Kick-off: reception guide robot

Banks, museums and public halls keep asking our dealers for a wheeled robot that greets visitors, answers on a touchscreen and leads them to a desk. It has a friendly head, two arms and a 21.5 inch touchscreen. We plan 100 a year at a middle price, so cost counts, but a shabby look would lose the sale.

**Use**
- It leads at 0.7 m/s on smooth indoor floors with a grip as low as 0.3, and takes ramps of up to 1:12.
- It steers clear of people and furniture and stops before a downward stair.
- It turns on the spot in a 0.8 m passage with its arms hanging, and stands no taller than 1.75 m.
- The whole touch area lies between 650 and 1,350 mm above the floor, for standing and seated visitors.
- The head turns at least 40 degrees each way and nods at least 8. Each arm lifts forward at least 80 degrees from hanging. The arms only gesture.
- Visitors lean and pull. It must neither fall nor break under 120 N sideways at a hanging hand, 80 N backward at the middle of the screen, or 50 N backward on the face.

**Power and interfaces**
- 24 V, 72 W on average while guiding, six hours on a charge.
- It docks by itself. Our dock's sprung pins stand 124 and 144 mm above the floor and give 29.4 V at 5 A.
- The display has VESA 100 mounting holes. The emergency stop needs a 22.3 mm panel hole to IEC 60947-5-1.

**Delivery and service**
- Two people load it into a van: 60 kg at most.
- A dealer changes the battery with hand tools while the robot stands.

We build interactive exhibits. There is no money for steel moulds, and two fitters assemble everything.

**Design reasoning**

**Loads that size the robot**

I budget 45 kg. A tally of the pieces comes nearer 51 kg, so I work with 500 N of weight until one is weighed. A pull of 120 N at the fingers, 708 mm up, tips with 85 N m. A push of 80 N on the screen, 970 mm up, tips with 78 N m. A 1:12 ramp asks 500 / 12 = 42 N.

**Standing firm on uneven floors**

1. *Wheel layout.* Two drive wheels sit on the robot's middle line, 444 mm apart, so it spins about its own centre. A steered front wheel would need a turning curve. Four twin-wheel castors, 320 mm apart, stand ahead and behind.

2. *Rockers.* With all six wheels fixed, the drive wheels would hang at the foot of a ramp: they need to drop 196 / 12 × 220 / 416 = 8.6 mm below the castors. Sprung drive wheels would reach the floor, but the springs take weight off the castors, which must resist a push. I put each drive wheel and its front castor on one rocking arm, pivoted 95 mm ahead of the axle. It drops the tyre 9 mm. A padded rod stops its rise at 2.5 mm, so that a robot that is leant on stands on the wide tyre track.

3. *Drive and braking.* Hub motors need no chain or gearbox. Two at 4 N m on 140 mm tyres push with 8 / 0.07 = 114 N, against 42 N for the ramp and about 10 N of rolling drag. Grip is the real limit: the tyres carry about 207 N, so a floor with a grip of 0.3 takes 62 N. From 0.7 m/s that stops 51 kg in 0.7² × 51 / (2 × 62) = 0.20 m, plus 35 mm for a 50 ms delay. The front drop sensors therefore look 300 mm ahead of the castors.

**A frame inside, thin skins outside**

4. *Column.* Self-supporting shells would have to carry the arms and could not be opened for service. Instead, a 4 mm steel base plate, six posts and a 3 mm deck carry a welded column of four 25 × 1.5 mm square tubes, with a 6 mm shoulder beam on top. Battery and wheel driver lie on the base plate, to keep the weight low.

5. *Skins.* Injection moulds are ruled out, and hand-laid glass fibre costs labour. I use 3 mm ABS, vacuum formed in front and rear halves with a seam at the waist. Three rings on the column hold the skins. Welding scatters, so M4 screws pass through 7.5 mm holes under wide washers, with 1.75 mm free all round.

**A screen between two moving arms**

6. *Portrait, leaning 17 degrees.* On its side, the 476 mm long display would stand in the way of the lifting arms. Upright, its 316 mm bezel fits between them. The touch area spans 970 ± 238 × cos 17°, or 742 to 1,198 mm. A steel hanger on the VESA holes hooks over two screw heads, and one screw from each side locks it.

**Shoulders that survive a pull**

7. *Bearings.* A pull of 120 N acts 457 mm below the shoulder: 55 N m. Carried on the gearhead's own 8 mm shaft, that gives 55,000 / 50 = 1,100 MPa, and the shaft bends. So the arm has its own alloy steel shaft in a 6003 and a 6002 bearing, 35.5 mm between centres, which see 55 / 0.0355 = 1.5 kN each.

8. *Arm.* The spar is 32 × 8 mm aluminium 6061-T6. At the flange it widens to 40 mm, but the holes for the two lower screws leave 31 mm. There it sees 120 × 445 / 331 = 161 MPa, against a yield of about 276.

9. *Drive.* An arm of about 1.2 kg with its centre 0.2 m out asks 2.4 N m. The stepper gives 0.33 × 20 × 0.8 = 5.3 N m, and the gearhead bears 10. A power-off brake holds the arm. Rubber on a peg through the shaft meets two dowels at the ends of travel.

**A head that passes wires**

10. *Turn.* A motor under the neck would block the cable, so it sits beside it and drives a hollow spindle through a 5:1 toothed belt. Allowing 2 kg at a radius of 0.12 m, reaching 60 degrees a second in 0.2 s asks 0.15 N m, against 0.65 rated. The spindle runs in two 6805 bearings.

11. *Nod.* A servo carries one cheek of the head frame and an idler bearing the other. With the head's centre 30 mm off the axis it holds 0.6 N m, against 0.7 rated and 2 peak. A 50 N push at eye height gives 50 × 0.056 = 2.8 N m, so it forces the servo back until a stop screw takes the load.

12. *Face and hair.* The face has eye wells and bosses that no simple mould releases, so it is printed in nylon powder. The hair is two formed shells on a printed hoop.

**Seeing, stopping and wiring**

13. A scanning lidar looks out of a slot 42 mm high in the base. Six sonars and four drop sensors complete the view near the floor.

14. The stop button, on the upper back, opens two motor relays in series. A resistor then brakes the wheels and springs close the shoulder brakes, while the computers stay on.

15. Power and data cables climb the column, tied to it. The head's wires pass through the 16 mm spindle bore, and the arms hold none. The screen parts at two plugs, each on 260 mm of untied cable.

**Making, at 100 a year**

- Plates, brackets, rings, spars: laser cut, bent where needed. Bends stay simple and holes are tapped in jigs.
- Column: sawn tubes stand in sockets in foot and beam, which locate them for welding.
- Swing arms, pivot forks, shoulder housings: milled aluminium.
- Shafts, pins, posts, neck housing, spindle: turned.
- Skins, sleeves, bezel: vacuum formed with draft, then trimmed and painted.
- Hands, neck, blocks, ribs, speaker box: printed in ABS.
- Bought: hub motors, castors, gearmotors, servo, bearings, belt, 24 V 20 Ah battery, wheel driver, computers, display, sensors.

**Assembly**

1. Fit forks, rockers, castors, driver and battery to the base plate.
2. Add posts, deck, sensors, boards, band and base covers.
3. Bolt on the column, then wiring, shoulders and neck.
4. Fit the head frame, front skins and screen, then the rear skins.
5. Add arms, face and hair.

To change the battery, unplug it and the rear cover through the hatch, reach the strap screws through holes in the deck, undo four screws and slide the rear cover off.

**Check against the brief**

- 0.8 m passage: met with the present base; the screen's lower corners sweep about 0.65 m. The wider base is still to be checked.
- Height: met, 1.55 m against 1.75.
- Mass of 60 kg: 45 kg budgeted, about 51 tallied; to be weighed.
- Touch area: met, 742 to 1,198 mm, within 650 to 1,350.
- Speed: met, 573 degrees a second on a 70 mm radius is 0.70 m/s. That is 10 rad/s, and the motors' rated 100 W at 4 N m comes to 25.
- Obstacles: missed for overhanging tops; the rest is to be tested. The lidar sees table legs but not such tops, which are marked in the map when the robot is set up. Furniture gets moved, so a depth camera above the screen must also watch the space ahead, up to head height. Its place, clear of the nodding head, and its cable down to the navigation computer have to be worked out.
- Stairs: 0.24 m to stop on the level, seen 0.30 m ahead; to be tested. Once the castors stand further out, the front drop sensors must look ahead by as much more. Going down a ramp leaves about 20 N of braking at a grip of 0.3, and from 0.7 m/s that would take 0.7² × 51 / (2 × 20) = 0.62 m. Ramps are therefore marked in the map, and the controller slows the robot to 0.4 m/s before it goes down one: 0.4² × 51 / (2 × 20) = 0.20 m, plus 20 mm for the delay. Ballast changes this sum, so the limit must be set anew with it.
- Ramp: at a grip of 0.3 the tyres push with about 60 N against 52, which only just suffices. With ballast, at 60 kg, they face 49 + 12 = 61 N, so part of it must bear on them. At the crest they need 8.6 mm of rise and have 2.5, so a pair of castors lifts briefly. To be tested. With the castors moved out, the foot of a ramp asks more than the 9 mm of drop, so the rockers must swing further. Standing on a ramp without power is missed: with no holding brake, it must not be left unpowered on a slope. The hub motors need power-off brakes with a hand release, each holding more than 49 × 0.07 / 2 = 1.7 N m, as ballast may bring the robot to 60 kg. How wide such motors are, what feeds their brakes and how a hand reaches the release have to be worked out.
- Pushes: it should overturn at about 101 N m sideways and 97 backward, against 85 and 78; 50 N at eye height gives 69. To be tested, as is the strength of the whole load path. A castor may lift at the full sideways pull. About 87 N sideways at shoulder height overturns it, or 58 N from behind while the drives hold the wheels: the price of a narrow base. A casual shove does that, so standing firm when visitors lean on it is missed, and wheels and castors must stand further out, within the 0.8 m passage. How far, and with how much ballast below 60 kg, has to be worked out, then tested with the wheels held.
- Gestures: met; head 45 and 10 degrees against 40 and 8, arms 90 against 80.
- Six hours at 72 W: 480 Wh × 0.9 / 72 = 6.0 h, with no reserve; to be tested. A pack fades with age, so a larger one, and the room for it, must be worked out. What the wheel brakes, the depth camera and the ballast's extra drag draw must be saved elsewhere to stay at 72 W.
- Docking: the contacts stand at 124 and 144 mm, as asked, and an infrared receiver guides the robot in. Finding the dock and charging at 5 A are to be tested.
- VESA holes, stop button: met; M4 holes 100 mm apart each way, and a panel hole cut at 22.5 mm, which 0.1 mm of paint all round brings to 22.3.
- Battery change while standing: met with the present pack, which is 200 mm wide, lifts over its tray's lip and slides out between posts 234 mm apart.
- No steel moulds: met; the shells are vacuum formed, the face and hands printed.
- Two fitters: not shown; the hours and lifts for each robot are still to be planned.
- Middle price: not costed; parts and labour must be priced before release.
- Look: painted shells with 0.5 mm seams, to be judged on a first sample.

The model below still has the narrow base, unbraked wheels and no depth camera. It can't be released for public halls until all three are put right. The model also has no ballast or larger battery yet, and its rocker swing and front drop sensors are still those for the narrow base.

design.py (build123d, millimetres) builds the pieces and their assembly, and ends with product, the parts list, where each made piece names the folder of its shop programs. Its other words: bodies: what moves as one, the first standing still; joins: how the copies of a body hold; joints: a tree, each at 0 in the pose drawn; holds_by: the pair that keeps a setting, or hand, or load; flexible: thin and springy; stops: copies that meet at the end of a range; couples: gears, screws, belts and cables; rolls: how it runs on the floor; order: each copy with the way it comes from, and how far; show: about six seconds of the product at work; along: threaded on before the wire is fixed; yearly: how many are made in a year; spec: the ratings, loads, sizes and flows of such a product; drives: what moves each axis; tools: tool points with their payload; harnesses: wires and cables with their ends, holds and runs, cut to length. Part 1 of 5:

FILE: design.py
"""Reception guide robot: two hub motors, two shoulders, a head that turns and nods, and a 21.5 inch touchscreen."""
import math
from bisect import bisect
from functools import cache

from build123d import *


SIDES = (1, -1)  # the robot's left is +x
FRONT, REAR = -1, 1
UP, DOWN = (0, 0, 1), (0, 0, -1)
ON, UNDER = (Align.CENTER, Align.CENTER, Align.MIN), (Align.CENTER, Align.CENTER, Align.MAX)
PITCH = {3: 0.5, 4: 0.7, 5: 0.8, 6: 1, 8: 1.25, 10: 1.5}  # ISO metric coarse
CLEAR = {3: 3.4, 4: 4.5, 5: 5.5, 6: 6.6, 8: 9, 10: 10.5}
PILOT = {2.9: 2.3, 3.5: 2.8}  # for thread-forming screws
LEAD_IN = 0.5
WALL, PRINT_WALL, SHEET_T = 3, 2.5, 2
K5, SLIDE, PRESS, BOND = 0.006, 0.02, 0.02, 0.03  # over size of a bearing seat; under size of a sliding seat and of a dowel's hole; room for retaining compound
DRAFT, BEZEL_DRAFT = 2, 3
SEAM, PAINT_T = 0.5, 0.1  # gap between shells; room left for paint

# ---- Outer shapes. A row is: height, middle x, half width, front y, rear y, fullness, y of the widest line.
BODY = ((184, 0, 274, -274, 274, 2, 0), (224, 0, 264, -264, 264, 2, 0), (307, 0, 241, -241, 241, 2, 0),
        (425, 0, 205, -205, 205, 2, 0), (544, 0, 180, -179, 177, 2, 0), (662, 0, 171, -166, 157, 2.1, 0),
        (740, 0, 167, -159, 145, 2.2, 0), (830, 0, 157, -152, 132, 2.3, 0), (900, 0, 153, -148, 126, 2.6, 0),
        (1000, 0, 159, -136, 122, 3.4, 0), (1100, 0, 163, -112, 120, 4.5, 0), (1165, 0, 163, -95, 113, 5, 0),
        (1203, 0, 163, -82, 100, 5, 0), (1222, 0, 161, -68, 84, 5, 0), (1233, 0, 156, -50, 62, 4.8, 0),
        (1239, 0, 148, -26, 31, 4.4, 0), (1241, 0, 139, -6, 6, 4, 0))
SLEEVE = ((690, 246, 65, -73, 73, 2.1, 0), (770, 235, 57, -66, 66, 2.1, 0), (900, 217, 43, -56, 56, 2.2, 0),
          (1017, 201, 33, -48, 48, 2.4, 0), (1135, 190, 24, -41, 41, 2.8, 0), (1170, 188, 22, -38, 38, 3, 0),
          (1190, 186, 19, -30, 30, 2.8, 0), (1201, 184, 13, -18, 18, 2.4, 0), (1205, 183, 4, -5, 5, 2.1, 0))
HAIR = ((1240, 0, 110, -80, 104, 2.1, 0), (1312, 0, 119, -101, 117, 2.1, 0), (1371, 0, 123, -115, 123, 2.1, 0),
        (1430, 0, 125, -122, 124, 2.1, 0), (1460, 0, 120, -117, 118, 2.1, 0), (1489, 0, 106, -103, 104, 2.1, 0),
        (1519, 0, 81, -78, 79, 2.1, 0), (1540, 0, 51, -48, 49, 2, 0), (1548, 0, 25, -24, 24, 2, 0), (1550, 0, 5, -5, 5, 2, 0))
FACE = ((1276, 0, 6, -82, -72, 2, -77), (1280, 0, 19, -91, -58, 2, -74), (1289, 0, 34, -97, -40, 2, -66),
        (1306, 0, 55, -102, -10, 2.1, -53), (1340, 0, 73, -106, 20, 2.2, -36), (1386, 0, 79, -107, 40, 2.4, -22),
        (1430, 0, 80, -106, 40, 2.4, -15), (1484, 0, 69, -90, 35, 2.4, -10))
NOSE = ((1342, 0, 5, -103, -91, 2, -97), (1347, 0, 12, -111, -88, 2, -97), (1354, 0, 14, -116, -86, 2, -97),
        (1365, 0, 12, -112, -86, 2, -97), (1378, 0, 9, -107, -88, 2, -97), (1388, 0, 6, -102, -91, 2, -97))
PALM = ((722, 258, 4, -30, 30, 3, 0), (727, 256, 11, -38, 38, 3, 0), (738, 246, 20, -38, 37, 2.8, 0),
        (750, 234, 29, -34, 30, 2.5, 0), (764, 233, 28, -28, 25, 2.2, 0), (782, 232, 24, -24, 24, 2, 0))
THUMB = ((696, 215, 2, -30, -26, 2, -28), (699, 214, 5, -33, -23, 2, -28), (708, 210, 7, -34, -20, 2, -27),
         (724, 208, 8, -32, -14, 2, -23), (742, 214, 10, -27, -5, 2, -16), (758, 224, 10, -19, 1, 2, -9))
FINGER = ((0, 255, 2), (3, 256, 5), (12, 259, 7), (28, 262, 8), (44, 258, 8), (62, 247, 6))  # height over the tip, middle x, radius
FINGERS = ((-26, 686), (-9, 680), (8, 683), (25, 693))  # y and height of each tip
KNUCKLE_Z = 742

# ---- Base cover, band, skirt and chest
BASE_PROFILE = ((294, 55), (281, 146), (264, 224))  # radius and height of one arc
BASE_Z, HEM_Z, WAIST_Z, CHEST_TOP = 55, 224, 830, 1241
CHEST_HALF = max(half for z, _, half, *_ in BODY if z > WAIST_Z)
SLOT_Z, SLOT_TOP, SLOT_BACK = 146, 188, -80
COVER_TOP, EDGE_R = SLOT_TOP - SEAM, 6
COVER_OPENING_R, COVER_OPENING_Y, BAND_OPENING_R = 245, -66, 222
COVER_BLOCK_R, COVER_BLOCK_H, COVER_BLOCK_TURNS = 274, 14, (-8, -70, -110, -172)
COVER_SCREW_Z, COVER_SCREW_TURNS, COVER_HOLE, ANGLE_W, ANGLE_FOOT, ANGLE_PITCH = 80, (-80, -24, 24, 80), 5.5, 26, 18, 14  # from straight behind
BLOCK_W, BLOCK_H, BLOCK_FOOT = 24, 18, 5
HEM_BLOCK_R, HEM_BLOCK_Z, HEM_BLOCK_TURNS = 236, HEM_Z + PAINT_T, [22.5 + 45 * k for k in range(8)]
SONAR_Z, SONAR_PITCH, SONAR_D, SONAR_HOLE, SONAR_FACE_R = 88, 24, 16, 18, 290
SONAR_TURNS = (0, 38, -38, 180, 120, -120)  # from straight ahead
GRILLE_Z, GRILLE_RINGS, GRILLE_STEP, GRILLE_HOLE = 512, 5, 10, 3
HATCH_W, HATCH_H, HATCH_R, HATCH_Z, HATCH_GAP, HATCH_LIP, HATCH_LAP = 200, 210, 20, 395, 1, 8, 14
LOCK_DROP, LOCK_D, LOCK_L, LOCK_FLATS, LOCK_HOLE = 30, 16, 16, 13.5, (13.7, 17.2, 4.5)
PANEL_W, PANEL_H, PANEL_Y, PANEL_Z, PANEL_RIM = 152, 74, 296, 142, 8  # charging panel
CONTACT_SIZE, CONTACT_PITCH, CONTACT_HEIGHTS = (60, 12, 6), 40, (2, -18)
SWITCH_XY, SOCKET_XY, RECEIVER_XY, RECEIVER_SIZE = (-50, -4), (50, -4), (0, 20), (48, 8)
SWITCH_HOLE, SOCKET_HOLE, CONTACT_SLEEVE = 23, 12.2, (6, 4.2, PRINT_WALL)
STOP_Z, STOP_HOLE = 1040, 22.3  # IEC 60947-5-1 panel hole
CHEST_WINDOW, CHEST_WINDOW_Z = (200, 140), 955
SHOULDER_HOLE, SHELL_HOLE, SHELL_WASHER = 24, 7.5, (12, 4.3, 1)  # under ISO 7093 washers the M4 screws have 1.75 all round for the welded column's scatter

# ---- Chassis
PLATE_Z, PLATE_T, PLATE_R = 61, 4, 286
PLATE_TOP = PLATE_Z + PLATE_T
DECK_T, DECK_R, DECK_WINDOW, DECK_WINDOW_X = 3, 266, (70, 124), 201
DECK_TOP = SLOT_TOP + DECK_T
WHEEL_X, WHEEL_D, WHEEL_W = 222, 140, 46
AXLE_D, AXLE_FLAT, AXLE_L = 15, 6, 62
CASTOR_X, CASTOR_YS, CASTOR_D, CASTOR_W, CASTOR_TREAD, CASTOR_TRAIL = 160, (220, -196), 50, 42, 14, 16
SWING_X, SWING_T, SWING_L, PIVOT_Z, PIVOT_D, BUSH_D = 182, 20, 95, 88, 10, 12
SWING_DROOP, SWING_BUMP = 3.5, 1  # the tyre goes 9 below the castors, as at the foot of a 1:12 ramp, and 2.5 above them
SWING_TOP, SWING_TAIL, SWING_NOSE = 12, -10, -21  # above the pivot
SWING_OUTLINE = ((-172, SWING_TAIL), (-127, SWING_TAIL), (-120, -23.5), (-70, -23.5), (-59, -12), (20, -12), (34, SWING_NOSE),
                 (84, SWING_NOSE), (84, 0), (14, SWING_TOP), (-172, SWING_TOP))
CASTOR_PLATE_T, CASTOR_PLATE_RIM, NOSE_THREAD, CASTOR_PLATE_SCREWS = 6, 12, 12, (32, 54)  # the screws stand so far behind the stem
CAP_SIZE, CAP_PITCH, CAP_THREAD = (20, 50, 6), 32, 16
FORK_SIZE, FORK_GAP, FORK_FLOOR, FORK_PITCH = (46, 24, 35), 22.2, 8, 34
ROD_LEVER, ROD_D, ROD_HEAD, ROD_PAD_T = 142, 10, (24, 8), 2
ROD_HOLE, BUMPER_D, BUMPER_H = 13, 10, 3
POST_D, POST_THREAD = 16, 20
POSTS = [(s * x, y) for x, y in ((115, -50), (115, 60), (125, 185)) for s in SIDES]
LIDAR_Y, LIDAR_Z, LIDAR_D, LIDAR_BASE_D, LIDAR_PITCH = -185, 120, 65, 70, 40
RISER_W, RISER_L, FOOT_L = 84, 70, 16
DRIVER_SIZE, DRIVER_Y, DRIVER_PITCH = (97, 150, 30), -10, (86, 130)
BATTERY_SIZE, BATTERY_Y, PAD_T, PAD_FITTED, STRAP_W = (200, 120, 70), 150, 3, 2, 40
DROP_SIZE, DROP_PITCH, DROP_DIP = (33, 14, 12), 26, 30  # the beams dip this far below level
FRONT_DROP, REAR_DROP = (213, 33), (175, 112)  # radius and turn of the front brackets, x and y of the rear ones
DROP_SLOT, DROP_SLOT_Y, DROP_WINDOW, DROP_WINDOW_Z = (16, 28), 34, (18, 22, 6), 149  # the beams' ways through deck and rear cover
SONAR_CASE, SONAR_NOSE, SONAR_DEPTH, SONAR_SCREW_PITCH = (48, 20), 10, 18, 57
SONAR_SLEEVE = (SONAR_HOLE, SONAR_D - 0.5, SONAR_NOSE)  # rubber, to keep the burst out of cover and receiver
GROMMETS, GROMMET_HOLE = ((135, 120), (28, 25), (-28, 25), (0, -22), (0, 205)), 30
COMPUTER_SIZE, COMPUTER_Y, COMPUTER_PITCH, COMPUTER_FOOT = (150, 80, 36), -160, (138, 60), 3
CHASSIS_BOARD, CHASSIS_BOARD_Y, MAIN_FUSE_XY, MAIN_FUSE_PEG = (200, 110), 130, (55, -42), 2.4
BODY_BOARD, BODY_BOARD_Z = (124, 144), 915
EYE_BOARD, EYE_SCREW_PITCH = (24, 52), 42
BOARD_T, BOARD_INSET, BOARD_LIFT, BOARD_HOLE, BOARD_SPAN = 1.6, 5, 10, 3.2, 100
DECK_TIES, COVER_TIES, TIE_MOUNT_H = ((150, -70), (150, 50)), ((-80, -232, -90), (50, -238, -90), (140, -110, 0)), 5  # x, y and turn

# ---- Column
TUBE, TUBE_WALL, TUBE_R, TUBE_X, TUBE_Y = 25, 1.5, 3, 75, 40
COLUMN_Z, BEAM_Z, BEAM_T = DECK_TOP + PLATE_T, 1129, 6
BEAM_TOP = BEAM_Z + BEAM_T
COMB_Z, COMB_W, COMB_PITCH, COMB_SLOTS = 1050, 120, 12, 9  # tie slots of the board tray
TAB_W, TAB_RISE, TAB_END, CLINCH_HOLE = 16, 20, 8, 5.4
TUBE_PLAY, SETTING_PIN = 0.15, 4  # a side; the uprights, still loose in the foot, give to the rings, which lie on pins while they are welded
# A ring is: height, tabs (x, shell half, up or down, screwed), further corners of its outline.
HIP_RING = (550, ((168, REAR, 1, True), (168, FRONT, 1, False)), ((62, -142), (95, 72)))
WAIST_RING = (WAIST_Z - 1, ((144, REAR, -1, True), (144, FRONT, -1, True), (95, REAR, 1, True), (112, FRONT, 1, True)), ((45, 68),))
CHEST_RING = (1085, ((95, REAR, 1, True), (95, FRONT, 1, True)), ((104, 50), (104, -50), (45, 68)))
SPEAKER_BOX, SPEAKER_FACE_Y, SPEAKER_X, SPEAKER_W, SPEAKER_CUT, SPEAKER_PITCH, BAFFLE_T = (116, 76, 87), -154, 28, 52, 47, 42, 6

# ---- Screen
SCREEN_Y, SCREEN_Z, SCREEN_LEAN = -212, 970, 17  # y
BEZEL_W, BEZEL_H, BEZEL_DEPTH, BEZEL_R = 316, 517, 46, 14
VIEW_W, VIEW_H = 268, 476  # 21.5 inch, 16:9
LCD_SIZE, GASKET_T, GASKET_FITTED, VESA, VESA_POST = (284, 488, 14), 1.5, 1, 100, 30  # VESA MIS-D 100
LCD_BACK = WALL + GASKET_FITTED + LCD_SIZE[2]
CAMERA_Y, CAMERA_HOLE, MIC_PITCH, MIC_DEPTH, MIC_HOLE = 249, 6, 35, 12, 2  # microphones
CAMERA_BAR, MIC_GASKET, MIC_DUCT = (140, 7.5, 14), (120, 10, 5), 4  # the foam is squeezed by a third
CARRIER_H, BEZEL_SCREW_PITCH, BEZEL_SCREW_DEPTH, BACK_PITCH = 400, 300, 34, (250, 370)
ANDROID_SIZE, ANDROID_Y, ANDROID_PITCH, ANDROID_LIFT, STANDOFF_HOLE = (146, 90), -145, (136, 80), 10, 4.2
BRACKET_H, BRACKET_BOLTS, BRACKET_GAP, RIVET_NUT_HOLE, RIVET_NUT_HEAD = 130, (910, 1030), 5, 7, 1
HANGER_DEPTH, HANGER_PLAY, HOOK_Y, HOOK_DEPTH, HOOK_DROP, HOOK_SLOT, HANGER_SCREW_Y = 34, 0.3, 45, 22, 8, 7.4, -50
TAIL_X, TAIL_TIE_Y, TAIL_PLUG_Y, TAIL_PLUG_DEPTH = {"network": 28, "screen": -28}, -45, -8, 45  # the screen's two leads end in plugs behind the hanger

# ---- Shoulders and arms
SHOULDER_Z, SHOULDER_RANGE, OVERRUN = 1165, (-20, 90), 3
GEAR_W, GEAR_L, GEAR_PILOT, GEAR_PCD, GEAR_SHAFT, GEAR_SHAFT_L, BRAKE_L = 42, 40, 28, 48, 8, 18, 20
KEY_W, KEY_L, KEY_Z, KEY_DEPTHS = 3, 10, 11, (1.8, 1.4)  # DIN 6885 A, with its depth in shaft and hub
NEMA, NEMA_PITCH, NEMA_PILOT, NEMA_L = 42.3, 31, 22, 38  # NEMA 17
HOUSING_X, HOUSING_L, HOUSING_W, HOUSING_TOP, HOUSING_LIP, HOUSING_PITCH, RETAINER_PITCH = 106, 48, 64, 24, 2, (52, 36), (54, 24)
BAY, BAY_FLOOR, ACCESS_D = (13, 36), 22, 6  # the open bay between the housing's two walls
B6002, B6003, B6805, B625 = (15, 32, 9), (17, 35, 10), (25, 37, 7), (5, 16, 5)  # ISO 15 bore, outside, width
SHAFT_X, COLLAR_D, FLANGE_X, FLANGE_D, FLANGE_T, FLANGE_PCD, FLANGE_SCREWS, SPIGOT_D = 109, 20, 179, 42, 6, 30, 5, 12
PEG_X, PEG_D, PEG_L, PEG_TIP, BUFFER_D, BUFFER_BORE, BUFFER_L = 135, 8, 40, 28, 12, 7.5, 12
STOP_PEG_D, STOP_PEG_R = 6, 24
SPAR_T, SPAR_R, SPAR_DROP, SPAR_ANGLE, SPAR_L, SPAR_W = 8, 20, 48, 8, 376, 32
RIB_Z, RIB_T, CUFF_T, RIB_SCREWS_AT = 1050, 12, 6, (46, 312, 328)
CUFF_X, CUFF_Z, CUFF_SLANT, CUFF_RECESS = 238, 755, 14, 5
WRIST_PITCH, WRIST_PLAY = 26, 0.3
ENCODER_X, ENCODER_D, ENCODER_W, ENCODER_GAP, READER_PITCH = 126, 32, 5, 0.5, 24

# ---- Neck and head
NECK_D, NECK_TOP, NOD_Z, TURN_RANGE, NOD_RANGE = 88, 1308, 1330, 45, 10
BRIDGE_TOP, BRIDGE_W, BRIDGE_L, BRIDGE_Y, FRAME_T = 1216, 140, 140, 11, 3
NECK_HOUSING_H, NECK_HOUSING_D, NECK_FLANGE_D, NECK_FLANGE_T, NECK_PCD, NECK_LIP_D = 30, 45, 66, 6, 56, 34
NECK_LUG_R, NECK_LUG_TURNS = 38, (-30, 110, 225)
SPINDLE_Z, SPINDLE_TOP, SPINDLE_BORE, SPINDLE_NECK, SPINDLE_FLANGE, YOKE_PITCH = 1191, 1300, 16, 28.5, 44, (28, 20)
PIN_Z, PIN_D, STOP_COLLAR_H, NOD_STOP_R, NOD_SLOT = 1251, 5, 9, 28, 9.5
HOME_SIZE, HOME_SCREWS = (38, 12, 7), (24, 34)
BELT_Z, BELT_W, BELT_CENTRES, BELT_TURN, SMALL_TEETH, LARGE_TEETH = 1199.5, 6, 64.8, 45, 16, 80  # GT2, 232 long
MOTOR_SPACER_L = 23
LEG_X, CHEEK_X, YOKE_L, HORN_PCD = (28, 36), (44, 38), 34, 16  # servo side, idler side
SERVO_CASE, SERVO_OFFSET, SERVO_PITCH = (20, 40.4), 10.1, (10, 49.5)  # standard servo
WEB_Y, WEB_LOW, WEB_HIGH, WEB_SCREW_X, FACE_SCREW_Z, HAIR_SCREW_Z = -62, 88, 170, 22, (98, 128), 162  # from the nod axis
HAIR_HEM = 1261  # one level cut all round, which clears the shoulders when the head is turned and nods
FACE_BACK, FACE_TOP, THROAT_D = -30, 1478, 116
PARTING, TEMPLE, CHEEK, JAW, CURL, TIP = (27, 1466), (70, 1417), (70, 1362), (59, 1306), (74, 1274), (114, 1246)  # x, z of the hair's edge
FRINGE, SWEEP = (-20, 1439), (52, 1438)
HAIR_SCREW_AT, HOOP_W, RIM_W = ((117, 1320), (80, 1515)), 20, 4  # x and z of the screws
WING_X, WING_Y, WING_Z, WING_W, LUG_W = 104, 20, 47, 30, 16  # where the head frame's wings meet the lugs of the hair hoop, from the nod axis
INSERT_D, INSERT_L = 5, 6  # M4 heat-set insert
EYE_X, EYE_Z, EYE_D, EYE_SEAT, EYE_DEPTH = 39, 1386, 30, 5, 16
MOUTH_Z, MOUTH_W, MOUTH_H, NOSE_BLEND = 1325, 28, 11, 5


# ================================================================ Modelling helpers
def sin(angle):
    return math.sin(math.radians(angle))


def cos(angle):
    return math.cos(math.radians(angle))


def tan(angle):
    return math.tan(math.radians(angle))


def at(point, way=UP):
    """A place whose z points along way, with its x level."""
    level = Vector(UP).cross(Vector(way))
    return Plane(point, level if level.length > 1e-6 else (1, 0, 0), way).location


def grid(across, along, z=0):
    return [Pos(i * across / 2, j * along / 2, z) for j in (SIDES if along else (0,)) for i in (SIDES if across else (0,))]


def circle(radius, turns, z=0):
    return [Rot(0, 0, turn) * Pos(radius, 0, z) for turn in turns]


def each(outer, inner):
    """Every inner place within every outer one."""
    return [a * b for a in (outer if isinstance(outer, list) else [outer]) for b in (inner if isinstance(inner, list) else [inner])]


def lift(z):
    return Pos(0, 0, z)


FLIP, SQUARE, DIAGONAL = Rot(180, 0, 0), (0, 90, 180, 270), (45, 135, 225, 315)


def drill(places, d, depth, above=0):
    """Holes that go down from each place."""
    with Locations(each(places, lift(above))):
        Cylinder(d / 2, depth + above, align=UNDER, mode=Mode.SUBTRACT)


def tap(places, d, depth):
    """Blind threads, with the core hole three pitches deeper."""
    drill(places, d, depth)
    drill(places, round(d - PITCH[d] + 0.01, 1), depth + 3 * PITCH[d])


def rod(d, low, high, mode=Mode.ADD):
    with Locations(lift(low)):
        Cylinder(d / 2, high - low, align=ON, mode=mode)


def slab(wide, long, low, high, x=0, y=0, mode=Mode.ADD):
    with Locations((x, y, low)):
        Box(wide, long, high - low, align=ON, mode=mode)


def half_section(outside, inside=()):
    """The sketch of a turned piece, from (diameter, z) corners that run upward."""
    back = list(inside)[::-1] or [(0, outside[-1][1]), (0, outside[0][1])]
    with BuildSketch(Plane.XZ) as sketch:
        Polygon(*[(d / 2, z) for d, z in [*outside, *back]], align=None)
    return sketch.sketch


def past_bend(root, angle, t, r=None):
    """Where the sheet's underside goes on after a bend that starts at root (x along the bend, y outward)."""
    high = t + (r or t) if angle > 0 else -(r or t)
    return root * lift(high) * Rot(angle, 0, 0) * lift(-high)


def fold(root, wide, angle, t, leg=0, r=None):
    """Adds a bend at root and a straight leg after it."""
    axis = Axis((0, 0, t + (r or t) if angle > 0 else -(r or t)), (math.copysign(1, angle), 0, 0))
    add(root * Solid.revolve(Face.make_rect(wide, t, Plane((0, 0, t / 2), (1, 0, 0), (0, -1, 0))), abs(angle), axis))
    if leg:
        with Locations(past_bend(root, angle, t, r)):
            Box(wide, leg, t, align=(Align.CENTER, Align.MIN, Align.MIN))


def hat(wide, long, high, t):
    """A top-hat section along y that stands on z = 0; wide and high are outside sizes."""
    slab(wide - 4 * t, long, high - t, high)
    for side in SIDES:
        root = Rot(0, 0, -90 * side) * Pos(0, wide / 2 - 2 * t, high - t)
        fold(root, long, -90, t, high - 4 * t)
        fold(past_bend(root, -90, t) * Pos(0, high - 4 * t), long, 90, t, FOOT_L)


def hat_feet(wide, along, t):
    return grid(wide + 2 * t + FOOT_L + 2, along, t)


@cache
def faired(rows, count):
    """Rows along a fair curve through the given ones, closer together where these are close."""
    chords = [[v - u for u, v in zip(a, b)] for a, b in zip(rows, rows[1:])]
    steps = [math.hypot(c[0], max(map(abs, c[1:5]))) ** 0.6 for c in chords]
    rates = [[v / h for v in c] for c, h in zip(chords, steps)]
    slopes = [rates[0], *([2 * p * q / (p + q) if p * q > 0 else 0 for p, q in zip(a, b)] for a, b in zip(rates, rates[1:])), rates[-1]]
    out = []
    for i in range(count):
        s, k = i * sum(steps) / (count - 1), 0
        while k < len(steps) - 1 and s > steps[k]:
            s, k = s - steps[k], k + 1
        t, h = s / steps[k], steps[k]
        out.append([(1 + 2 * t) * (1 - t) ** 2 * a + t * (1 - t) ** 2 * h * p + t * t * (3 - 2 * t) * b + t * t * (t - 1) * h * q
                    for a, b, p, q in zip(rows[k], rows[k + 1], slopes[k], slopes[k + 1])])
    return out


def spot(row, turn):
    """A point of a row's outline; full sections lean in from their widest line, for draft."""
    z, middle, half, front, rear, n, widest = row
    reach = (abs(cos(turn)) ** n + abs(sin(turn)) ** n) ** (-1 / n)
    y = reach * sin(turn) * (rear - widest if sin(turn) > 0 else widest - front)
    return Vector(middle + reach * cos(turn) * (half - tan(DRAFT) * (n - 2) / 3 * abs(y)), widest + y, z)


def normal(below, row, above, turn):
    return (spot(row, turn + 0.5) - spot(row, turn - 0.5)).cross(spot(above, turn) - spot(below, turn)).normalized()


@cache
def skin(rows, inset=0, half=0, past=0, low=0, high=2000):
    """A solid lofted through the rows that span low to high, inset from their surface.
    half: FRONT or REAR only, running on past the parting plane by past."""
    fine = faired(rows, 40 * len(rows) + 1)
    picks = [i for i in range(0, len(fine), 10) if fine[min(i + 10, len(fine) - 1)][0] > low and fine[max(i - 10, 0)][0] < high]
    turns = [half * 6 * k for k in range(31)] if half else [90 + 12 * k for k in range(30)]
    wires = []
    for i in picks:
        near = fine[max(i - 1, 0)], fine[i], fine[min(i + 1, len(fine) - 1)]
        points = [spot(fine[i], turn) - normal(*near, turn) * inset for turn in turns]
        if half:
            first, last = (Vector(p.X, 0, p.Z) for p in (points[0], points[-1]))
            flare = [p + (normal(*near, turn) * tan(2 * DRAFT) - Vector(0, half, 0)) * past for p, turn in ((last, turns[-1]), (first, 0))]
            points = [first, *points[1:-1], last, *(flare if past else [])]
        if i in (picks[0], picks[-1]):  # flat ends; on top of a half, with draft
            middle, fall = sum(q.Z for q in points) / len(points), half * tan(2 * DRAFT) * (i == len(fine) - 1)
            points = [Vector(p.X, p.Y, middle - fall * p.Y) for p in points]
        if half:
            corners = [*points[30:], points[0]]
            curve = Edge.make_spline(points[:31], parameters=list(range(31)))
            wires.append(Wire([curve, *(Edge.make_line(a, b) for a, b in zip(corners, corners[1:]))]))
        else:
            wires.append(Wire([Edge.make_spline(points, periodic=True, parameters=list(range(31)))]))
    return Solid.make_loft(wires)


def on_skin(rows, x, z, half):
    """The place on the front or rear surface at x and z, with its z pointing out."""
    fine = faired(rows, 40 * len(rows) + 1)
    k = bisect([row[0] for row in fine], z)
    below, above = fine[k - 1], fine[k]
    row = [a + (b - a) * (z - below[0]) / (above[0] - below[0]) for a, b in zip(below, above)]
    turn, step = 90, 45
    for _ in range(24):
        turn, step = turn + math.copysign(step, spot(row, half * turn).X - x), step / 2
    return at(spot(row, half * turn), normal(below, row, above, half * turn))


def way(place):
    return Plane(place).z_dir


def between(low, high, half=0):
    """Keeps what lies between two heights; a half shell is also trimmed back to its side of the seam."""
    slab(800, 800, low, high, y=half * (400 + SEAM / 2), mode=Mode.INTERSECT)


def on_drum(z, inset=0):
    """The place on the back of the base at height z, with its z pointing out."""
    arc = Edge.make_three_point_arc(*[(0, *point) for point in BASE_PROFILE])
    rise = z - arc.arc_center.Z
    out = Vector(0, math.sqrt((arc.radius - inset) ** 2 - rise ** 2), rise)
    return at(arc.arc_center + out, out)


@cache
def drum(inset, low, high, slot=False):
    """The round body of base cover and band, with a rounded top edge; slot: with the step in which the lidar looks out."""
    top = high - inset
    flank = [(on_drum(z, inset).position.Y, z) for z in (low, (low + top) / 2, top)]
    with BuildPart() as body:
        with BuildSketch(Plane.YZ):
            with BuildLine():
                ThreePointArc(*flank)
                Polyline(flank[-1], (0, top), (0, low), flank[0])
            make_face()
        revolve(axis=Axis.Z)
        if slot:
            with BuildSketch(Plane.YZ) as step:
                foot = SLOT_BACK + inset - (SLOT_TOP - SLOT_Z) * tan(2 * DRAFT)
                Polygon((-400, SLOT_Z - inset), (foot, SLOT_Z - inset), (foot + 100 * tan(2 * DRAFT), SLOT_Z - inset + 100), (-400, SLOT_Z + 100), align=None)
                fillet(step.vertices().group_by(Axis.Y)[0].sort_by(Axis.X)[-1], EDGE_R + inset)
            extrude(amount=400, both=True, mode=Mode.SUBTRACT)
        flanks = [e for f in body.faces().filter_by(GeomType.PLANE, reverse=True) if f.bounding_box().size.Y > 100 for e in f.edges()]
        rims = {*flanks, *body.faces().sort_by(Axis.Z)[-1].edges()}
        fillet([e for e in rims if e.bounding_box().min.Z > low + 1], EDGE_R - inset)
    return body.part


# ================================================================ Places that several pieces share
SCREEN = Pos(0, SCREEN_Y, SCREEN_Z) * Rot(90 - SCREEN_LEAN, 0, 0)
CUFF = Pos(CUFF_X, 0, CUFF_Z) * Rot(0, CUFF_SLANT, 0)
PANEL = at((0, PANEL_Y, PANEL_Z), (0, 1, 0))
BOTH_ARMS = [Rot(0, 0, 0), Rot(0, 0, 180)]
SONARS = [Rot(0, 0, turn) * at((0, -SONAR_FACE_R, SONAR_Z), (0, -1, 0)) for turn in SONAR_TURNS]
SONAR_HOLES, SONAR_EARS = each(SONARS, grid(SONAR_PITCH, 0, 3)), each(grid(SONAR_SCREW_PITCH, 0, -SONAR_DEPTH), FLIP)
COVER_SCREWS = each(circle(0, COVER_SCREW_TURNS), on_drum(COVER_SCREW_Z, -PAINT_T))
GRILLE = [on_skin(BODY, ring * GRILLE_STEP * cos(60 * k / (ring or 1)), GRILLE_Z + ring * GRILLE_STEP * sin(60 * k / (ring or 1)), FRONT)
          for ring in range(GRILLE_RINGS + 1) for k in range(6 * ring or 1)]
HEM_SCREW = Rot(0, 0, -90) * on_skin(BODY, 0, HEM_Z + 11, REAR)
HEM_SCREWS = [Rot(0, 0, turn) * HEM_SCREW for turn in HEM_BLOCK_TURNS[:4]]
LOCK = on_skin(BODY, 0, HATCH_Z + HATCH_H / 2 - LOCK_DROP, REAR)
SILL = on_skin(BODY, 0, HATCH_Z - HATCH_H / 2, REAR)
STOP = on_skin(BODY, 0, STOP_Z, REAR)
EYES = [on_skin(FACE, s * EYE_X, EYE_Z, FRONT) for s in SIDES]
HAIR_SCREWS = [lift(-NOD_Z) * on_skin(HAIR, s * x, z, REAR) * lift(2 * PAINT_T) for x, z in HAIR_SCREW_AT for s in SIDES]
BEZEL_SCREWS = [at((s * (BEZEL_W / 2 + PAINT_T + BEZEL_SCREW_DEPTH * tan(BEZEL_DRAFT)), j * BEZEL_SCREW_PITCH / 2, -BEZEL_SCREW_DEPTH), (s * cos(BEZEL_DRAFT), 0, sin(BEZEL_DRAFT)))
                for s in SIDES for j in SIDES]
MIC_ROW = [Pos((k - 1.5) * MIC_PITCH, 0) for k in range(4)]
MICS, MIC_SEAT = each(at((0, BEZEL_H / 2 + 1, -MIC_DEPTH), (0, 1, 0)), MIC_ROW), at((0, CAMERA_BAR[1] / 2, WALL - MIC_DEPTH), (0, 1, 0))  # in the bezel; on the camera bar
SLEEVE_NOTCH = at((CHEST_HALF - WALL, 0, SHOULDER_Z), (-1, 0, 0))
WRIST_SCREWS = each(Pos(12, 0, CUFF_RECESS + CUFF_T), grid(0, WRIST_PITCH))
SHOULDERS = [at((0, 0, SHOULDER_Z), (s, 0, 0)) for s in SIDES]
SPARS, SPAR_ROOT = each(SHOULDERS, lift(FLANGE_X)), Rot(0, 0, 180) * Pos(0, SPAR_DROP)
SPAR_LEG = past_bend(SPAR_ROOT, SPAR_ANGLE, SPAR_T, SPAR_R)


def web_screws(heights):
    return [at((s * WEB_SCREW_X, WEB_Y + FRAME_T, z), (0, 1, 0)) for z in heights for s in SIDES]


HAIR_INSERTS = each(web_screws([HAIR_SCREW_Z]), lift(-FRAME_T))
HOOP_INSERTS = [at((s * WING_X, WING_Y, WING_Z), (0, 1, 0)) for s in SIDES]


def sleeve_screws(half):
    """One into the upper rib, two into the cuff rib."""
    cuff = [(CUFF * Pos(x, 0, CUFF_RECESS + RIB_T / 2)).position for x in (-28, 28)]
    return [on_skin(SLEEVE, x, z, half) * lift(PAINT_T) for x, z in [(197, RIB_Z), *((p.X, p.Z) for p in cuff)]]


def ring_tabs(ring):
    """For each tab: the screw's place on the shell, the shell half, up or down, and whether it is screwed."""
    return [(on_skin(BODY, s * x, ring[0] + SHEET_T / 2 + up * TAB_RISE, half), half, up, screwed) for x, half, up, screwed in ring[1] for s in SIDES]


def shell_screws(half, chest):
    tabs = [tab for ring in (HIP_RING, WAIST_RING, CHEST_RING) for tab in ring_tabs(ring)]
    return [place for place, side, _, screwed in tabs if screwed and side == half and (place.position.Z > WAIST_Z) == chest]


# ================================================================ Shells
def skirt_skin(half, inset=0, past=0):
    return skin(BODY, inset, half, past, HEM_Z - 20, WAIST_Z + 20)


def chest_skin(half, inset=0, past=0):
    return skin(BODY, inset, half, past, WAIST_Z - 20)


def cover_opening():
    with BuildSketch() as sketch:
        Circle(COVER_OPENING_R)
        with Locations((0, COVER_OPENING_Y)):
            Rectangle(600, 300, align=(Align.CENTER, Align.MAX), mode=Mode.SUBTRACT)
        fillet(sketch.vertices().group_by(Axis.Y)[0], 10)
    return sketch.sketch


def make_base_cover(half):
    """Each half slides out from under the deck: the rear one, after four screws in its side, for battery and drives; the front one once the lidar is lowered."""
    with BuildPart() as cover:
        add(drum(0, BASE_Z, COVER_TOP, True))
        add(drum(WALL, BASE_Z - 1, COVER_TOP, True), mode=Mode.SUBTRACT)
        extrude(lift(SLOT_TOP) * cover_opening(), -2 * WALL, mode=Mode.SUBTRACT)
        drill(Pos(0, LIDAR_Y, SLOT_Z), LIDAR_BASE_D + 4, 2 * WALL)
        drill(SONAR_HOLES, SONAR_HOLE, 10)
        drill(COVER_SCREWS, COVER_HOLE, 5, 2)
        with BuildSketch(Plane(PANEL)):
            RectangleRounded(PANEL_W - 2 * PANEL_RIM, PANEL_H - 2 * PANEL_RIM, 6)
        extrude(amount=-40, mode=Mode.SUBTRACT)
        with BuildSketch(Plane.XZ):  # the rear drop sensors look out here
            with Locations(each(Pos(0, DROP_WINDOW_Z), grid(2 * REAR_DROP[0], 0))):
                RectangleRounded(*DROP_WINDOW)
        extrude(amount=-400, mode=Mode.SUBTRACT)
        between(0, HEM_Z, half)
    return cover.part


def make_band():
    with BuildPart() as band:
        add(drum(0, SLOT_TOP, HEM_Z))
        add(drum(WALL, SLOT_TOP - 1, HEM_Z), mode=Mode.SUBTRACT)
        drill(lift(HEM_Z), 2 * BAND_OPENING_R, 2 * WALL)
        drill(circle(HEM_BLOCK_R, HEM_BLOCK_TURNS, HEM_Z), CLEAR[4], 2 * WALL)
    return band.part


def make_cover_block():
    with BuildPart() as block:
        slab(40, BLOCK_W, 0, COVER_BLOCK_H, x=12)
        add(Pos(-COVER_BLOCK_R, 0, -PLATE_TOP) * drum(WALL, BASE_Z, SLOT_TOP), mode=Mode.INTERSECT)
        drill(FLIP, PILOT[3.5], 12)
    return block.part


def make_sonar_bracket():
    """Glued inside the cover while the sonar's sleeves line it up with the holes."""
    with BuildPart() as bracket:
        slab(SONAR_SCREW_PITCH + 9, SONAR_HOLE + 4, SHEET_T - SONAR_DEPTH, 0)
        slab(SONAR_CASE[0] + 1, 2 * SONAR_HOLE, -SONAR_DEPTH, -SONAR_NOSE, mode=Mode.SUBTRACT)
        add(SONARS[0].inverse() * drum(WALL, BASE_Z, SLOT_TOP), mode=Mode.INTERSECT)
        drill(grid(SONAR_PITCH, 0), SONAR_HOLE, SONAR_NOSE)
        drill(SONAR_EARS, PILOT[2.9], 11)
    return bracket.part


def make_hem_block():
    home = Pos(-HEM_BLOCK_R, 0, -HEM_BLOCK_Z)
    with BuildPart() as block:
        slab(40, BLOCK_W, 0, BLOCK_FOOT, x=12)
        slab(24, BLOCK_W, 0, BLOCK_H, x=20)
        add(home * Rot(0, 0, -90) * skirt_skin(REAR, WALL, 1), mode=Mode.INTERSECT)
        drill(lift(BLOCK_FOOT), CLEAR[4], BLOCK_FOOT)
        drill(home * HEM_SCREW, PILOT[3.5], 15)
    return block.part


def make_skirt(half):
    with BuildPart() as skirt:
        add(skirt_skin(half))
        add(skirt_skin(half, WALL, 1), mode=Mode.SUBTRACT)
        between(HEM_Z + SEAM, WAIST_Z, half)
        drill(shell_screws(half, False), SHELL_HOLE, 5, 2)
        if half == FRONT:
            drill(GRILLE, GRILLE_HOLE, 5, 2)
        else:
            drill(HEM_SCREWS, 4, 5, 2)
            extrude(hatch_outline(0), -400, mode=Mode.SUBTRACT)
    return skirt.part


def hatch_outline(grown):
    with BuildSketch(Plane.XZ) as sketch:
        with Locations((0, HATCH_Z)):
            RectangleRounded(HATCH_W + 2 * grown, HATCH_H + 2 * grown, HATCH_R + grown)
    return sketch.sketch


def make_hatch():
    with BuildPart() as hatch:
        extrude(hatch_outline(-HATCH_GAP), -400)
        add(skirt_skin(REAR), mode=Mode.INTERSECT)
        add(skirt_skin(REAR, WALL, 1), mode=Mode.SUBTRACT)
        with BuildSketch(Plane.XZ):  # its flats keep the lock's barrel from turning
            with Locations((0, (LOCK * lift(-WALL / 2)).position.Z)):
                RectangleRounded(*LOCK_HOLE)
        extrude(amount=-400, mode=Mode.SUBTRACT)
    return hatch.part


def ledge_heights(edge):
    return sorted(HATCH_Z + edge * (HATCH_H / 2 + reach) for reach in (HATCH_LAP, -HATCH_LIP))


def make_hatch_ledge(edge):
    """Behind the opening's upper (1) or lower (-1) edge."""
    with BuildPart() as ledge:
        slab(HATCH_W, 600, *ledge_heights(edge))
        add(skirt_skin(REAR, WALL, 1), mode=Mode.INTERSECT)
        add(skirt_skin(REAR, 2 * WALL, 2), mode=Mode.SUBTRACT)
    return ledge.part


def make_hatch_tongue():
    with BuildPart() as tongue:
        with BuildSketch(Plane.YZ):  # hooks behind the lower ledge
            Polygon((34, 0), (11, 0), (11, -7.2), (9, -7.2), (2, -10), (2, -13), (16, -13), (34, -7), align=None)
        extrude(amount=15, both=True)
        add(SILL.inverse() * skirt_skin(REAR, WALL, 1), mode=Mode.INTERSECT)
    return tongue.part


def make_chest(half):
    with BuildPart() as chest:
        add(chest_skin(half))
        add(chest_skin(half, WALL, 1), mode=Mode.SUBTRACT)
        between(WAIST_Z + SEAM, CHEST_TOP + 5, half)
        drill(lift(CHEST_TOP), NECK_D + 2, 20, 5)
        drill(at((200, 0, SHOULDER_Z), (1, 0, 0)), SHOULDER_HOLE, 400)
        drill(shell_screws(half, True), SHELL_HOLE, 5, 2)
        if half == FRONT:
            with BuildSketch(Plane.XZ):
                with Locations((0, CHEST_WINDOW_Z)):
                    RectangleRounded(*CHEST_WINDOW, 6)
            extrude(amount=200, mode=Mode.SUBTRACT)
        else:
            drill(STOP, STOP_HOLE + 0.2, 5, 2)
    return chest.part


def make_charging_panel():
    with BuildPart() as panel:
        with BuildSketch():
            RectangleRounded(PANEL_W, PANEL_H, 14)
        extrude(amount=-40)
        chamfer(panel.edges().group_by(Axis.Z)[-1], PRINT_WALL)
        with BuildSketch(Plane.XY.offset(-PRINT_WALL)):
            RectangleRounded(PANEL_W - 2 * PANEL_RIM, PANEL_H - 2 * PANEL_RIM, 6)
        extrude(amount=-40, mode=Mode.SUBTRACT)
        add(PANEL.inverse() * Rot(0, 0, 90) * drum(0, BASE_Z, SLOT_TOP), mode=Mode.SUBTRACT)
        drill(each([Pos(0, y) for y in CONTACT_HEIGHTS], grid(CONTACT_PITCH, 0)), CONTACT_SLEEVE[0] + 0.3, PRINT_WALL)
        drill(Pos(*SWITCH_XY), SWITCH_HOLE, PRINT_WALL)
        drill(Pos(*SOCKET_XY), SOCKET_HOLE, PRINT_WALL)
        slab(RECEIVER_SIZE[0] + 0.4, RECEIVER_SIZE[1] + 0.4, -PRINT_WALL, 0, *RECEIVER_XY, mode=Mode.SUBTRACT)
    return panel.part


def bezel_body(inset, depth):
    grown = depth * tan(BEZEL_DRAFT) - inset
    with BuildPart() as body:
        with BuildSketch(Plane.XY.offset(-depth)):
            RectangleRounded(BEZEL_W + 2 * grown, BEZEL_H + 2 * grown, BEZEL_R + grown)
        extrude(amount=depth - inset, taper=BEZEL_DRAFT)
        fillet(body.edges().group_by(Axis.Z)[-1], EDGE_R - inset)
    return body.part


def make_screen_bezel():
    with BuildPart() as bezel:
        add(bezel_body(0, BEZEL_DEPTH))
        add(bezel_body(WALL, BEZEL_DEPTH + 1), mode=Mode.SUBTRACT)
        with BuildSketch():
            RectangleRounded(VIEW_W, VIEW_H, 3.5)
        extrude(amount=-WALL, mode=Mode.SUBTRACT)
        drill(Pos(0, CAMERA_Y), CAMERA_HOLE, WALL)
        drill(MICS, MIC_HOLE, 5)
        drill(BEZEL_SCREWS, CLEAR[3], 4, 1)
    return bezel.part


def make_screen_back():
    grown = (BEZEL_DEPTH - WALL) * tan(BEZEL_DRAFT) - WALL - SEAM
    with BuildPart() as back:
        with BuildSketch():
            RectangleRounded(BEZEL_W + 2 * grown, BEZEL_H + 2 * grown, BEZEL_R + grown)
            RectangleRounded(VESA + 24, VESA + 24, 8, mode=Mode.SUBTRACT)
            with Locations((0, -215), (0, 215)), GridLocations(12, 0, 17, 1):  # vents
                SlotOverall(36, 4, rotation=90, mode=Mode.SUBTRACT)
        extrude(amount=WALL)
        drill(grid(*BACK_PITCH, WALL), CLEAR[3], WALL)
    return back.part


def make_sleeve(half, screwed):
    """Stands on its cuff. The right arm is the left one turned round, so its front is a rear half without holes."""
    home = CUFF.inverse()
    with BuildPart() as sleeve:
        add(home * skin(SLEEVE, 0, half))
        add(home * skin(SLEEVE, WALL, half, 1), mode=Mode.SUBTRACT)
        between(0, 600, half)
        drill(home * SLEEVE_NOTCH, SHOULDER_HOLE, 20)
        if screwed:
            drill(each(home, sleeve_screws(half)), 3.2, 5, 2)
    return sleeve.part


def make_hand(side):
    home = CUFF.inverse()
    with BuildPart() as hand:
        add(home * skin(PALM))
        add(home * skin(THUMB))
        for y, tip in FINGERS:
            stretch = (KNUCKLE_Z - tip) / FINGER[-1][0]
            add(home * skin(tuple((tip + z * stretch, x, r, y - r, y + r, 2, y) for z, x, r in FINGER)))
        between(-200, CUFF_RECESS)
        with Locations(home * SPARS[0] * SPAR_LEG):  # the spar's end lies in the palm and takes the bending; the screws only keep the hand on
            slab(SPAR_W + 2 * WRIST_PLAY, SPAR_L + 1, -WRIST_PLAY, SPAR_T + WRIST_PLAY, y=SPAR_L / 2, mode=Mode.SUBTRACT)
        drill(WRIST_SCREWS, PILOT[3.5], 18)
        if side < 0:
            mirror(about=Plane.XZ, mode=Mode.REPLACE)
    return hand.part


def make_neck():
    high = NECK_TOP - BRIDGE_TOP
    with BuildPart() as neck:
        rod(NECK_D, 0, high)
        rod(NECK_D - 2 * PRINT_WALL, 0, high, Mode.SUBTRACT)
        fillet(neck.edges().group_by(Axis.Z)[-1], 1)
        with Locations(circle(NECK_LUG_R, NECK_LUG_TURNS)):
            rod(9, 0, 14)
        drill(each(circle(NECK_LUG_R, NECK_LUG_TURNS), FLIP), PILOT[3.5], 12)
        with Locations(circle(NECK_D / 2, [BELT_TURN])):  # a key reaches the motor screw here, to tighten the belt
            slab(12, 12, 0, 20, mode=Mode.SUBTRACT)
    return neck.part


def make_face_shell():
    home = lift(-NOD_Z)
    eyes, mouth = each(home, EYES), home * on_skin(FACE, 0, MOUTH_Z, FRONT)
    with BuildPart() as room:
        add(home * skin(FACE, PRINT_WALL))
        with Locations(each(web_screws(FACE_SCREW_Z), lift(-FRAME_T))):
            rod(9, -60, 0, Mode.SUBTRACT)
        with Locations(eyes):  # light wells, with ears for the eye boards
            rod(EYE_D + 8, -EYE_DEPTH, 5, Mode.SUBTRACT)
            slab(8, EYE_SCREW_PITCH + 8, -EYE_DEPTH, 5, mode=Mode.SUBTRACT)
    with BuildPart() as face:
        add(home * skin(FACE))
        add(home * skin(NOSE))
        fillet(face.edges(Select.NEW), NOSE_BLEND)
        with BuildSketch(Plane(mouth * lift(-5))):  # lips
            Ellipse(MOUTH_W / 2 + 6, MOUTH_H / 2 + 3)
            split(bisect_by=Plane.XZ)
        revolve(axis=Axis((mouth * lift(-5)).position, (1, 0, 0)))
        add(room.part, mode=Mode.SUBTRACT)
        slab(300, 200, -100, FACE_TOP - NOD_Z, y=FACE_BACK - 100, mode=Mode.INTERSECT)
        rod(THROAT_D, -100, 0, Mode.SUBTRACT)
        with BuildSketch(Plane(mouth)) as smile:
            with BuildLine():
                corners = (-MOUTH_W / 2, 3), (MOUTH_W / 2, 3)
                ThreePointArc(corners[0], (0, 2), corners[1])
                ThreePointArc(corners[0], (0, -4), corners[1])
            make_face()
            fillet(smile.vertices(), 0.6)
        extrude(amount=8, both=True, mode=Mode.SUBTRACT)
        drill(eyes, EYE_D + 0.3, EYE_DEPTH, 5)
        drill(each(eyes, lift(-EYE_SEAT)), EYE_D + 3.5, EYE_DEPTH)
        drill(each(each(eyes, grid(0, EYE_SCREW_PITCH, -EYE_DEPTH)), FLIP), PILOT[2.9], 9)
        drill(web_screws(FACE_SCREW_Z), PILOT[3.5], 15)
    return face.part


def hair_skin(half, inset=0, past=0):
    return lift(-NOD_Z) * skin(HAIR, inset, half, past)


def hair_opening(grown=0):
    """The outline of the opening round the face."""
    side = (TEMPLE, CHEEK, JAW, CURL, TIP)
    edge = [Vector(*p) for p in (*[(-x, z) for x, z in side[::-1]], FRINGE, PARTING, SWEEP, *side)]
    outward = [Vector(UP).cross(b - a).normalized() for a, b in zip(edge, edge[1:])]
    mitres = [(a + b) / (1 + a.dot(b)) for a, b in zip(outward[:1] + outward, outward + outward[-1:])]
    points = [p + mitre * grown for p, mitre in zip(edge, mitres)]
    with BuildSketch(Plane((0, 0, -NOD_Z), (1, 0, 0), (0, -1, 0))) as opening:
        with BuildLine():
            for k in range(0, len(points) - 1, 2):
                ThreePointArc(*points[k:k + 3])
            Line(points[-1], points[0])
        make_face()
        fillet(opening.vertices().filter_by(lambda v: v.Y > CHEEK[1]), 3.5)  # the router's cutter
    return opening.sketch


def make_hair(half):
    with BuildPart() as hair:
        add(hair_skin(half))
        add(hair_skin(half, WALL, 1), mode=Mode.SUBTRACT)
        between(HAIR_HEM - NOD_Z, 300, half)
        if half == FRONT:
            extrude(hair_opening(), 200, mode=Mode.SUBTRACT)
        else:
            drill(HAIR_SCREWS, 3.2, 5, 2)
    return hair.part


def make_hair_rim():
    """Glued inside the front half: it turns the hair's edge in onto the face, and its two bosses hold the fringe to the head frame"""
    with BuildPart() as rim:
        extrude(hair_opening(RIM_W), 200)
        with Locations(HAIR_INSERTS):
            rod(2 * INSERT_D, -60, 0)
        with Locations(each(HAIR_INSERTS, Rot(0, 0, -16))):  # ribs, about square to the fringe
            slab(RIM_W, 60, -60, 0, y=-30)
        extrude(hair_opening(), 200, mode=Mode.SUBTRACT)
        slab(300, 100, CURL[1] - NOD_Z, 300, y=WEB_Y - 50, mode=Mode.INTERSECT)
        add(hair_skin(FRONT, WALL, 1), mode=Mode.INTERSECT)
        add(lift(-NOD_Z) * skin(FACE, -SEAM), mode=Mode.SUBTRACT)
        drill(HAIR_INSERTS, INSERT_D, INSERT_L + 2)
    return rim.part


def make_hair_hoop():
    """Glued inside the front half's seam, which it laps; its two lugs carry the hair on the head frame's wings, and the rear half is screwed to its four horns"""
    with BuildPart() as hoop:
        slab(300, HOOP_W, CURL[1] - NOD_Z, 300)
        add(hair_skin(0, 2 * WALL), mode=Mode.SUBTRACT)
        for screw in HAIR_SCREWS:
            x, _, z = (screw * lift(-5)).position
            with Locations(at((x, 0, z), (0, 1, 0))):
                rod(16, -HOOP_W / 2, screw.position.Y + 5)
        for side, insert in zip(SIDES, HOOP_INSERTS):
            with Locations(Pos(side * LUG_W / 2, 0) * insert):
                slab(2 * LUG_W, LUG_W, -WING_Y - HOOP_W / 2, 0)
        add(hair_skin(0, WALL), mode=Mode.INTERSECT)
        drill(HAIR_SCREWS, PILOT[2.9], 11)
        drill(HOOP_INSERTS, INSERT_D, INSERT_L + 2)
    return hoop.part


EYE_LENS, EYE_CROWN = ((EYE_D + 3, -2), (EYE_D + 3, 0), (EYE_D, 0), (EYE_D, 4)), 8


def make_eye_lens():
    with BuildPart() as lens:
        with BuildSketch(Plane.XZ):
            with BuildLine():
                Polyline((0, EYE_CROWN), (0, EYE_LENS[0][1]), *[(d / 2, z) for d, z in EYE_LENS])
                TangentArc((0, EYE_CROWN), (EYE_D / 2, EYE_LENS[-1][1]), tangent=(1, 0))
            make_face()
        revolve(axis=Axis.Z)
    return lens.part

# ================================================================ Chassis
# Each swing arm is a rocker, with the drive wheel behind its pivot and a front castor ahead of it: all six wheels bear, and no spring takes weight off the castors.
FORKS = [Pos(s * SWING_X, -SWING_L) * Rot(0, 0, 180) for s in SIDES]
PIVOTS, RODS = each(FORKS, lift(PIVOT_Z)), each(FORKS, Pos(0, -ROD_LEVER))
CASTORS = [Pos(s * CASTOR_X, y) for y in CASTOR_YS for s in SIDES]
POST_PLACES = [Pos(*xy) for xy in POSTS]
AXLE = Pos(0, -SWING_L, WHEEL_D / 2 - PIVOT_Z)  # in the swing arm
CAP_HOLES = each(each(Pos(0, -SWING_L, SWING_OUTLINE[2][1]), grid(0, CAP_PITCH)), FLIP)
ROD_SEAT = Pos(0, -ROD_LEVER, SWING_TOP)
CASTOR_PLATES = [CASTORS[2] * lift(PLATE_Z), CASTORS[3] * lift(PLATE_Z + CASTOR_PLATE_T) * Rot(0, 180, 0)]  # the right one is the left one turned over
CASTOR_PLATE_HOLES = [Pos(SWING_X - CASTOR_X, y) for y in CASTOR_PLATE_SCREWS]
NOSE_HOLES = [Pos(0, -CASTOR_YS[1] - SWING_L - y, SWING_NOSE) * FLIP for y in CASTOR_PLATE_SCREWS]
FORK_HOLES = each(grid(FORK_PITCH, 0), FLIP)
# The front drop sensors look out through the lidar's slot, and meet the floor 300 ahead of the castors and outside the tyres.
# The rear ones look through the rear cover along the castors' tracks, and meet the floor 240 behind them.
FRONT_DROPS = [Rot(0, 0, 180 + s * FRONT_DROP[1]) * Pos(0, FRONT_DROP[0]) for s in SIDES]
DROPS = FRONT_DROPS + [Pos(s * REAR_DROP[0], REAR_DROP[1]) for s in SIDES]
DROP_FEET = each(Pos(0, 7 - ANGLE_FOOT), grid(DROP_PITCH, 0, FRAME_T))
DROP_SEAT = past_bend(Pos(), 90 - DROP_DIP, FRAME_T) * Pos(0, 12, FRAME_T)
DROP_TAPS = each(DROP_SEAT, grid(DROP_PITCH, 0))
ANGLE_FACE = on_drum(COVER_SCREW_Z, -PAINT_T) * lift(-PAINT_T - WALL - ANGLE_W ** 2 / 8 / PLATE_R)  # the edges of a cover angle touch the wall
ANGLE_BEND = way(ANGLE_FACE).get_angle(Vector(DOWN))
ANGLE_ROOT = Pos(0, (ANGLE_FACE.position - past_bend(lift(PLATE_TOP), ANGLE_BEND, SHEET_T).position).dot(way(ANGLE_FACE)) / way(ANGLE_FACE).Y, PLATE_TOP)
COVER_ANGLES, ANGLE_FEET = each(circle(0, COVER_SCREW_TURNS), ANGLE_ROOT), each(Pos(0, 7 - ANGLE_FOOT), grid(ANGLE_PITCH, 0, SHEET_T))
RISER_FEET = hat_feet(RISER_W, RISER_L - 20, SHEET_T)
STRAP_FEET = hat_feet(BATTERY_SIZE[0] + 2 * SHEET_T + 1, STRAP_W / 2, SHEET_T)
STRAP_TAPS = each(Pos(0, BATTERY_Y), STRAP_FEET)
PLATE_TAPS = each(COVER_ANGLES, ANGLE_FEET) + each(Pos(0, LIDAR_Y), RISER_FEET) + STRAP_TAPS + each(Pos(0, DRIVER_Y), grid(*DRIVER_PITCH))


def board_holes(size, z=0):
    """At the corners, and in the middle of long edges."""
    across, along = (side - 2 * BOARD_INSET for side in size)
    return grid(across, along, z) + grid(0, along, z) * (across > BOARD_SPAN) + grid(across, 0, z) * (along > BOARD_SPAN)


COMPUTER_TAPS, BOARD_TAPS = each(Pos(0, COMPUTER_Y), grid(*COMPUTER_PITCH)), each(Pos(0, CHASSIS_BOARD_Y), board_holes(CHASSIS_BOARD))
DECK_SINKS, SINK_D = each(circle(HEM_BLOCK_R, HEM_BLOCK_TURNS), FLIP), 9.2  # ISO 10642 M4, so that the deck's underside is flush


def level(places, z):
    """The same places, seen from above at height z."""
    return [Pos(p.position.X, p.position.Y, z) for p in places]


def castor_plate_outline(grown=0):
    with BuildSketch() as outline:
        Polygon((0, 0), *[(p.position.X, p.position.Y) for p in CASTOR_PLATE_HOLES], align=None)
        offset(amount=CASTOR_PLATE_RIM + grown)
    return outline.sketch


def make_base_plate():
    with BuildPart() as plate:
        with BuildSketch():
            Circle(PLATE_R)
            for x, size in ((WHEEL_X, (WHEEL_W + 10, WHEEL_D + 12)), (SWING_X, (60, 76)), (SWING_X - 50, (70, 30))):  # wheel, axle clamp, motor lead
                with Locations(grid(2 * x, 0)):
                    RectangleRounded(*size, 6, mode=Mode.SUBTRACT)
            with Locations((0, LIDAR_Y + 13)):  # the lidar and its plug go in from below
                RectangleRounded(RISER_W + 6, RISER_L + 32, 3, mode=Mode.SUBTRACT)
        extrude(amount=PLATE_T)
        for place in each(lift(-PLATE_Z), CASTOR_PLATES):  # the front castors rise and fall here
            extrude(place * castor_plate_outline(4), 2 * CASTOR_PLATE_T, both=True, mode=Mode.SUBTRACT)
        for places, d in ((CASTORS[:2], CLEAR[10]), (POST_PLACES, CLEAR[8]), (RODS + each(FORKS, FORK_HOLES), CLEAR[6]),
                          (circle(COVER_BLOCK_R, COVER_BLOCK_TURNS) + PLATE_TAPS, 4)):
            drill(level(places, PLATE_T), d, PLATE_T)
    return plate.part


def make_deck():
    with BuildPart() as deck:
        with BuildSketch():
            Circle(DECK_R)
            with Locations(grid(2 * DECK_WINDOW_X, 0)):  # air passes here, from the wheel openings to the boards
                RectangleRounded(*DECK_WINDOW, 12, mode=Mode.SUBTRACT)
            with Locations(each(DROPS, Pos(0, DROP_SLOT_Y))):
                RectangleRounded(*DROP_SLOT, 4, mode=Mode.SUBTRACT)
        extrude(amount=DECK_T)
        drill(level(STRAP_TAPS, DECK_T), 10, DECK_T)  # a long key reaches the battery strap from the hatch
        for places, d in ((POST_PLACES, CLEAR[8]), (circle(HEM_BLOCK_R, HEM_BLOCK_TURNS), CLEAR[4]), ([Pos(*xy) for xy in GROMMETS], GROMMET_HOLE),
                          (COMPUTER_TAPS + BOARD_TAPS, 3), (each(DROPS, DROP_FEET), 4)):
            drill(level(places, DECK_T), d, DECK_T)
        with Locations(DECK_SINKS):
            Cone(0, SINK_D / 2, SINK_D / 2, align=UNDER, mode=Mode.SUBTRACT)
    return deck.part


def swing_outline():
    with BuildSketch(Plane.YZ) as outline:
        Polygon(*SWING_OUTLINE, align=None)
        fillet(outline.vertices(), 5.5)
        with Locations((AXLE.position.Y, AXLE.position.Z - 10)):
            SlotCenterToCenter(20, AXLE_D, rotation=90, mode=Mode.SUBTRACT)
    return outline.sketch


def reamed(part, d, length, place):
    """A through bore about the z of place, with a lead-in at both ends."""
    drill(place * lift(length / 2), d, length)
    mouths = [e for e in part.edges().filter_by(GeomType.CIRCLE) if abs(e.radius - d / 2) < 1e-6 and abs((e.arc_center - place.position).length - length / 2) < 1e-6]
    chamfer(mouths, LEAD_IN)


def make_swing_arm():
    with BuildPart() as arm:
        extrude(swing_outline(), SWING_T / 2, both=True)
        reamed(arm, BUSH_D, SWING_T, Rot(0, 90, 0))
        drill(ROD_SEAT, ROD_HOLE, SWING_TOP - SWING_TAIL)
        tap(CAP_HOLES, 6, CAP_THREAD)
        tap(NOSE_HOLES, 6, NOSE_THREAD)
    return arm.part


def make_castor_plate():
    with BuildPart() as plate:
        extrude(castor_plate_outline(), CASTOR_PLATE_T)
        drill(lift(CASTOR_PLATE_T), CLEAR[10], CASTOR_PLATE_T)
        drill(level(CASTOR_PLATE_HOLES, CASTOR_PLATE_T), CLEAR[6], CASTOR_PLATE_T)
    return plate.part


def make_pivot_fork():
    with BuildPart() as fork:
        Box(*FORK_SIZE, align=ON)
        slab(FORK_GAP, FORK_SIZE[1], FORK_FLOOR, FORK_SIZE[2], mode=Mode.SUBTRACT)
        reamed(fork, PIVOT_D, FORK_SIZE[0], lift(PIVOT_Z - PLATE_TOP) * Rot(0, 90, 0))
        tap(FORK_HOLES, 6, 12)
    return fork.part
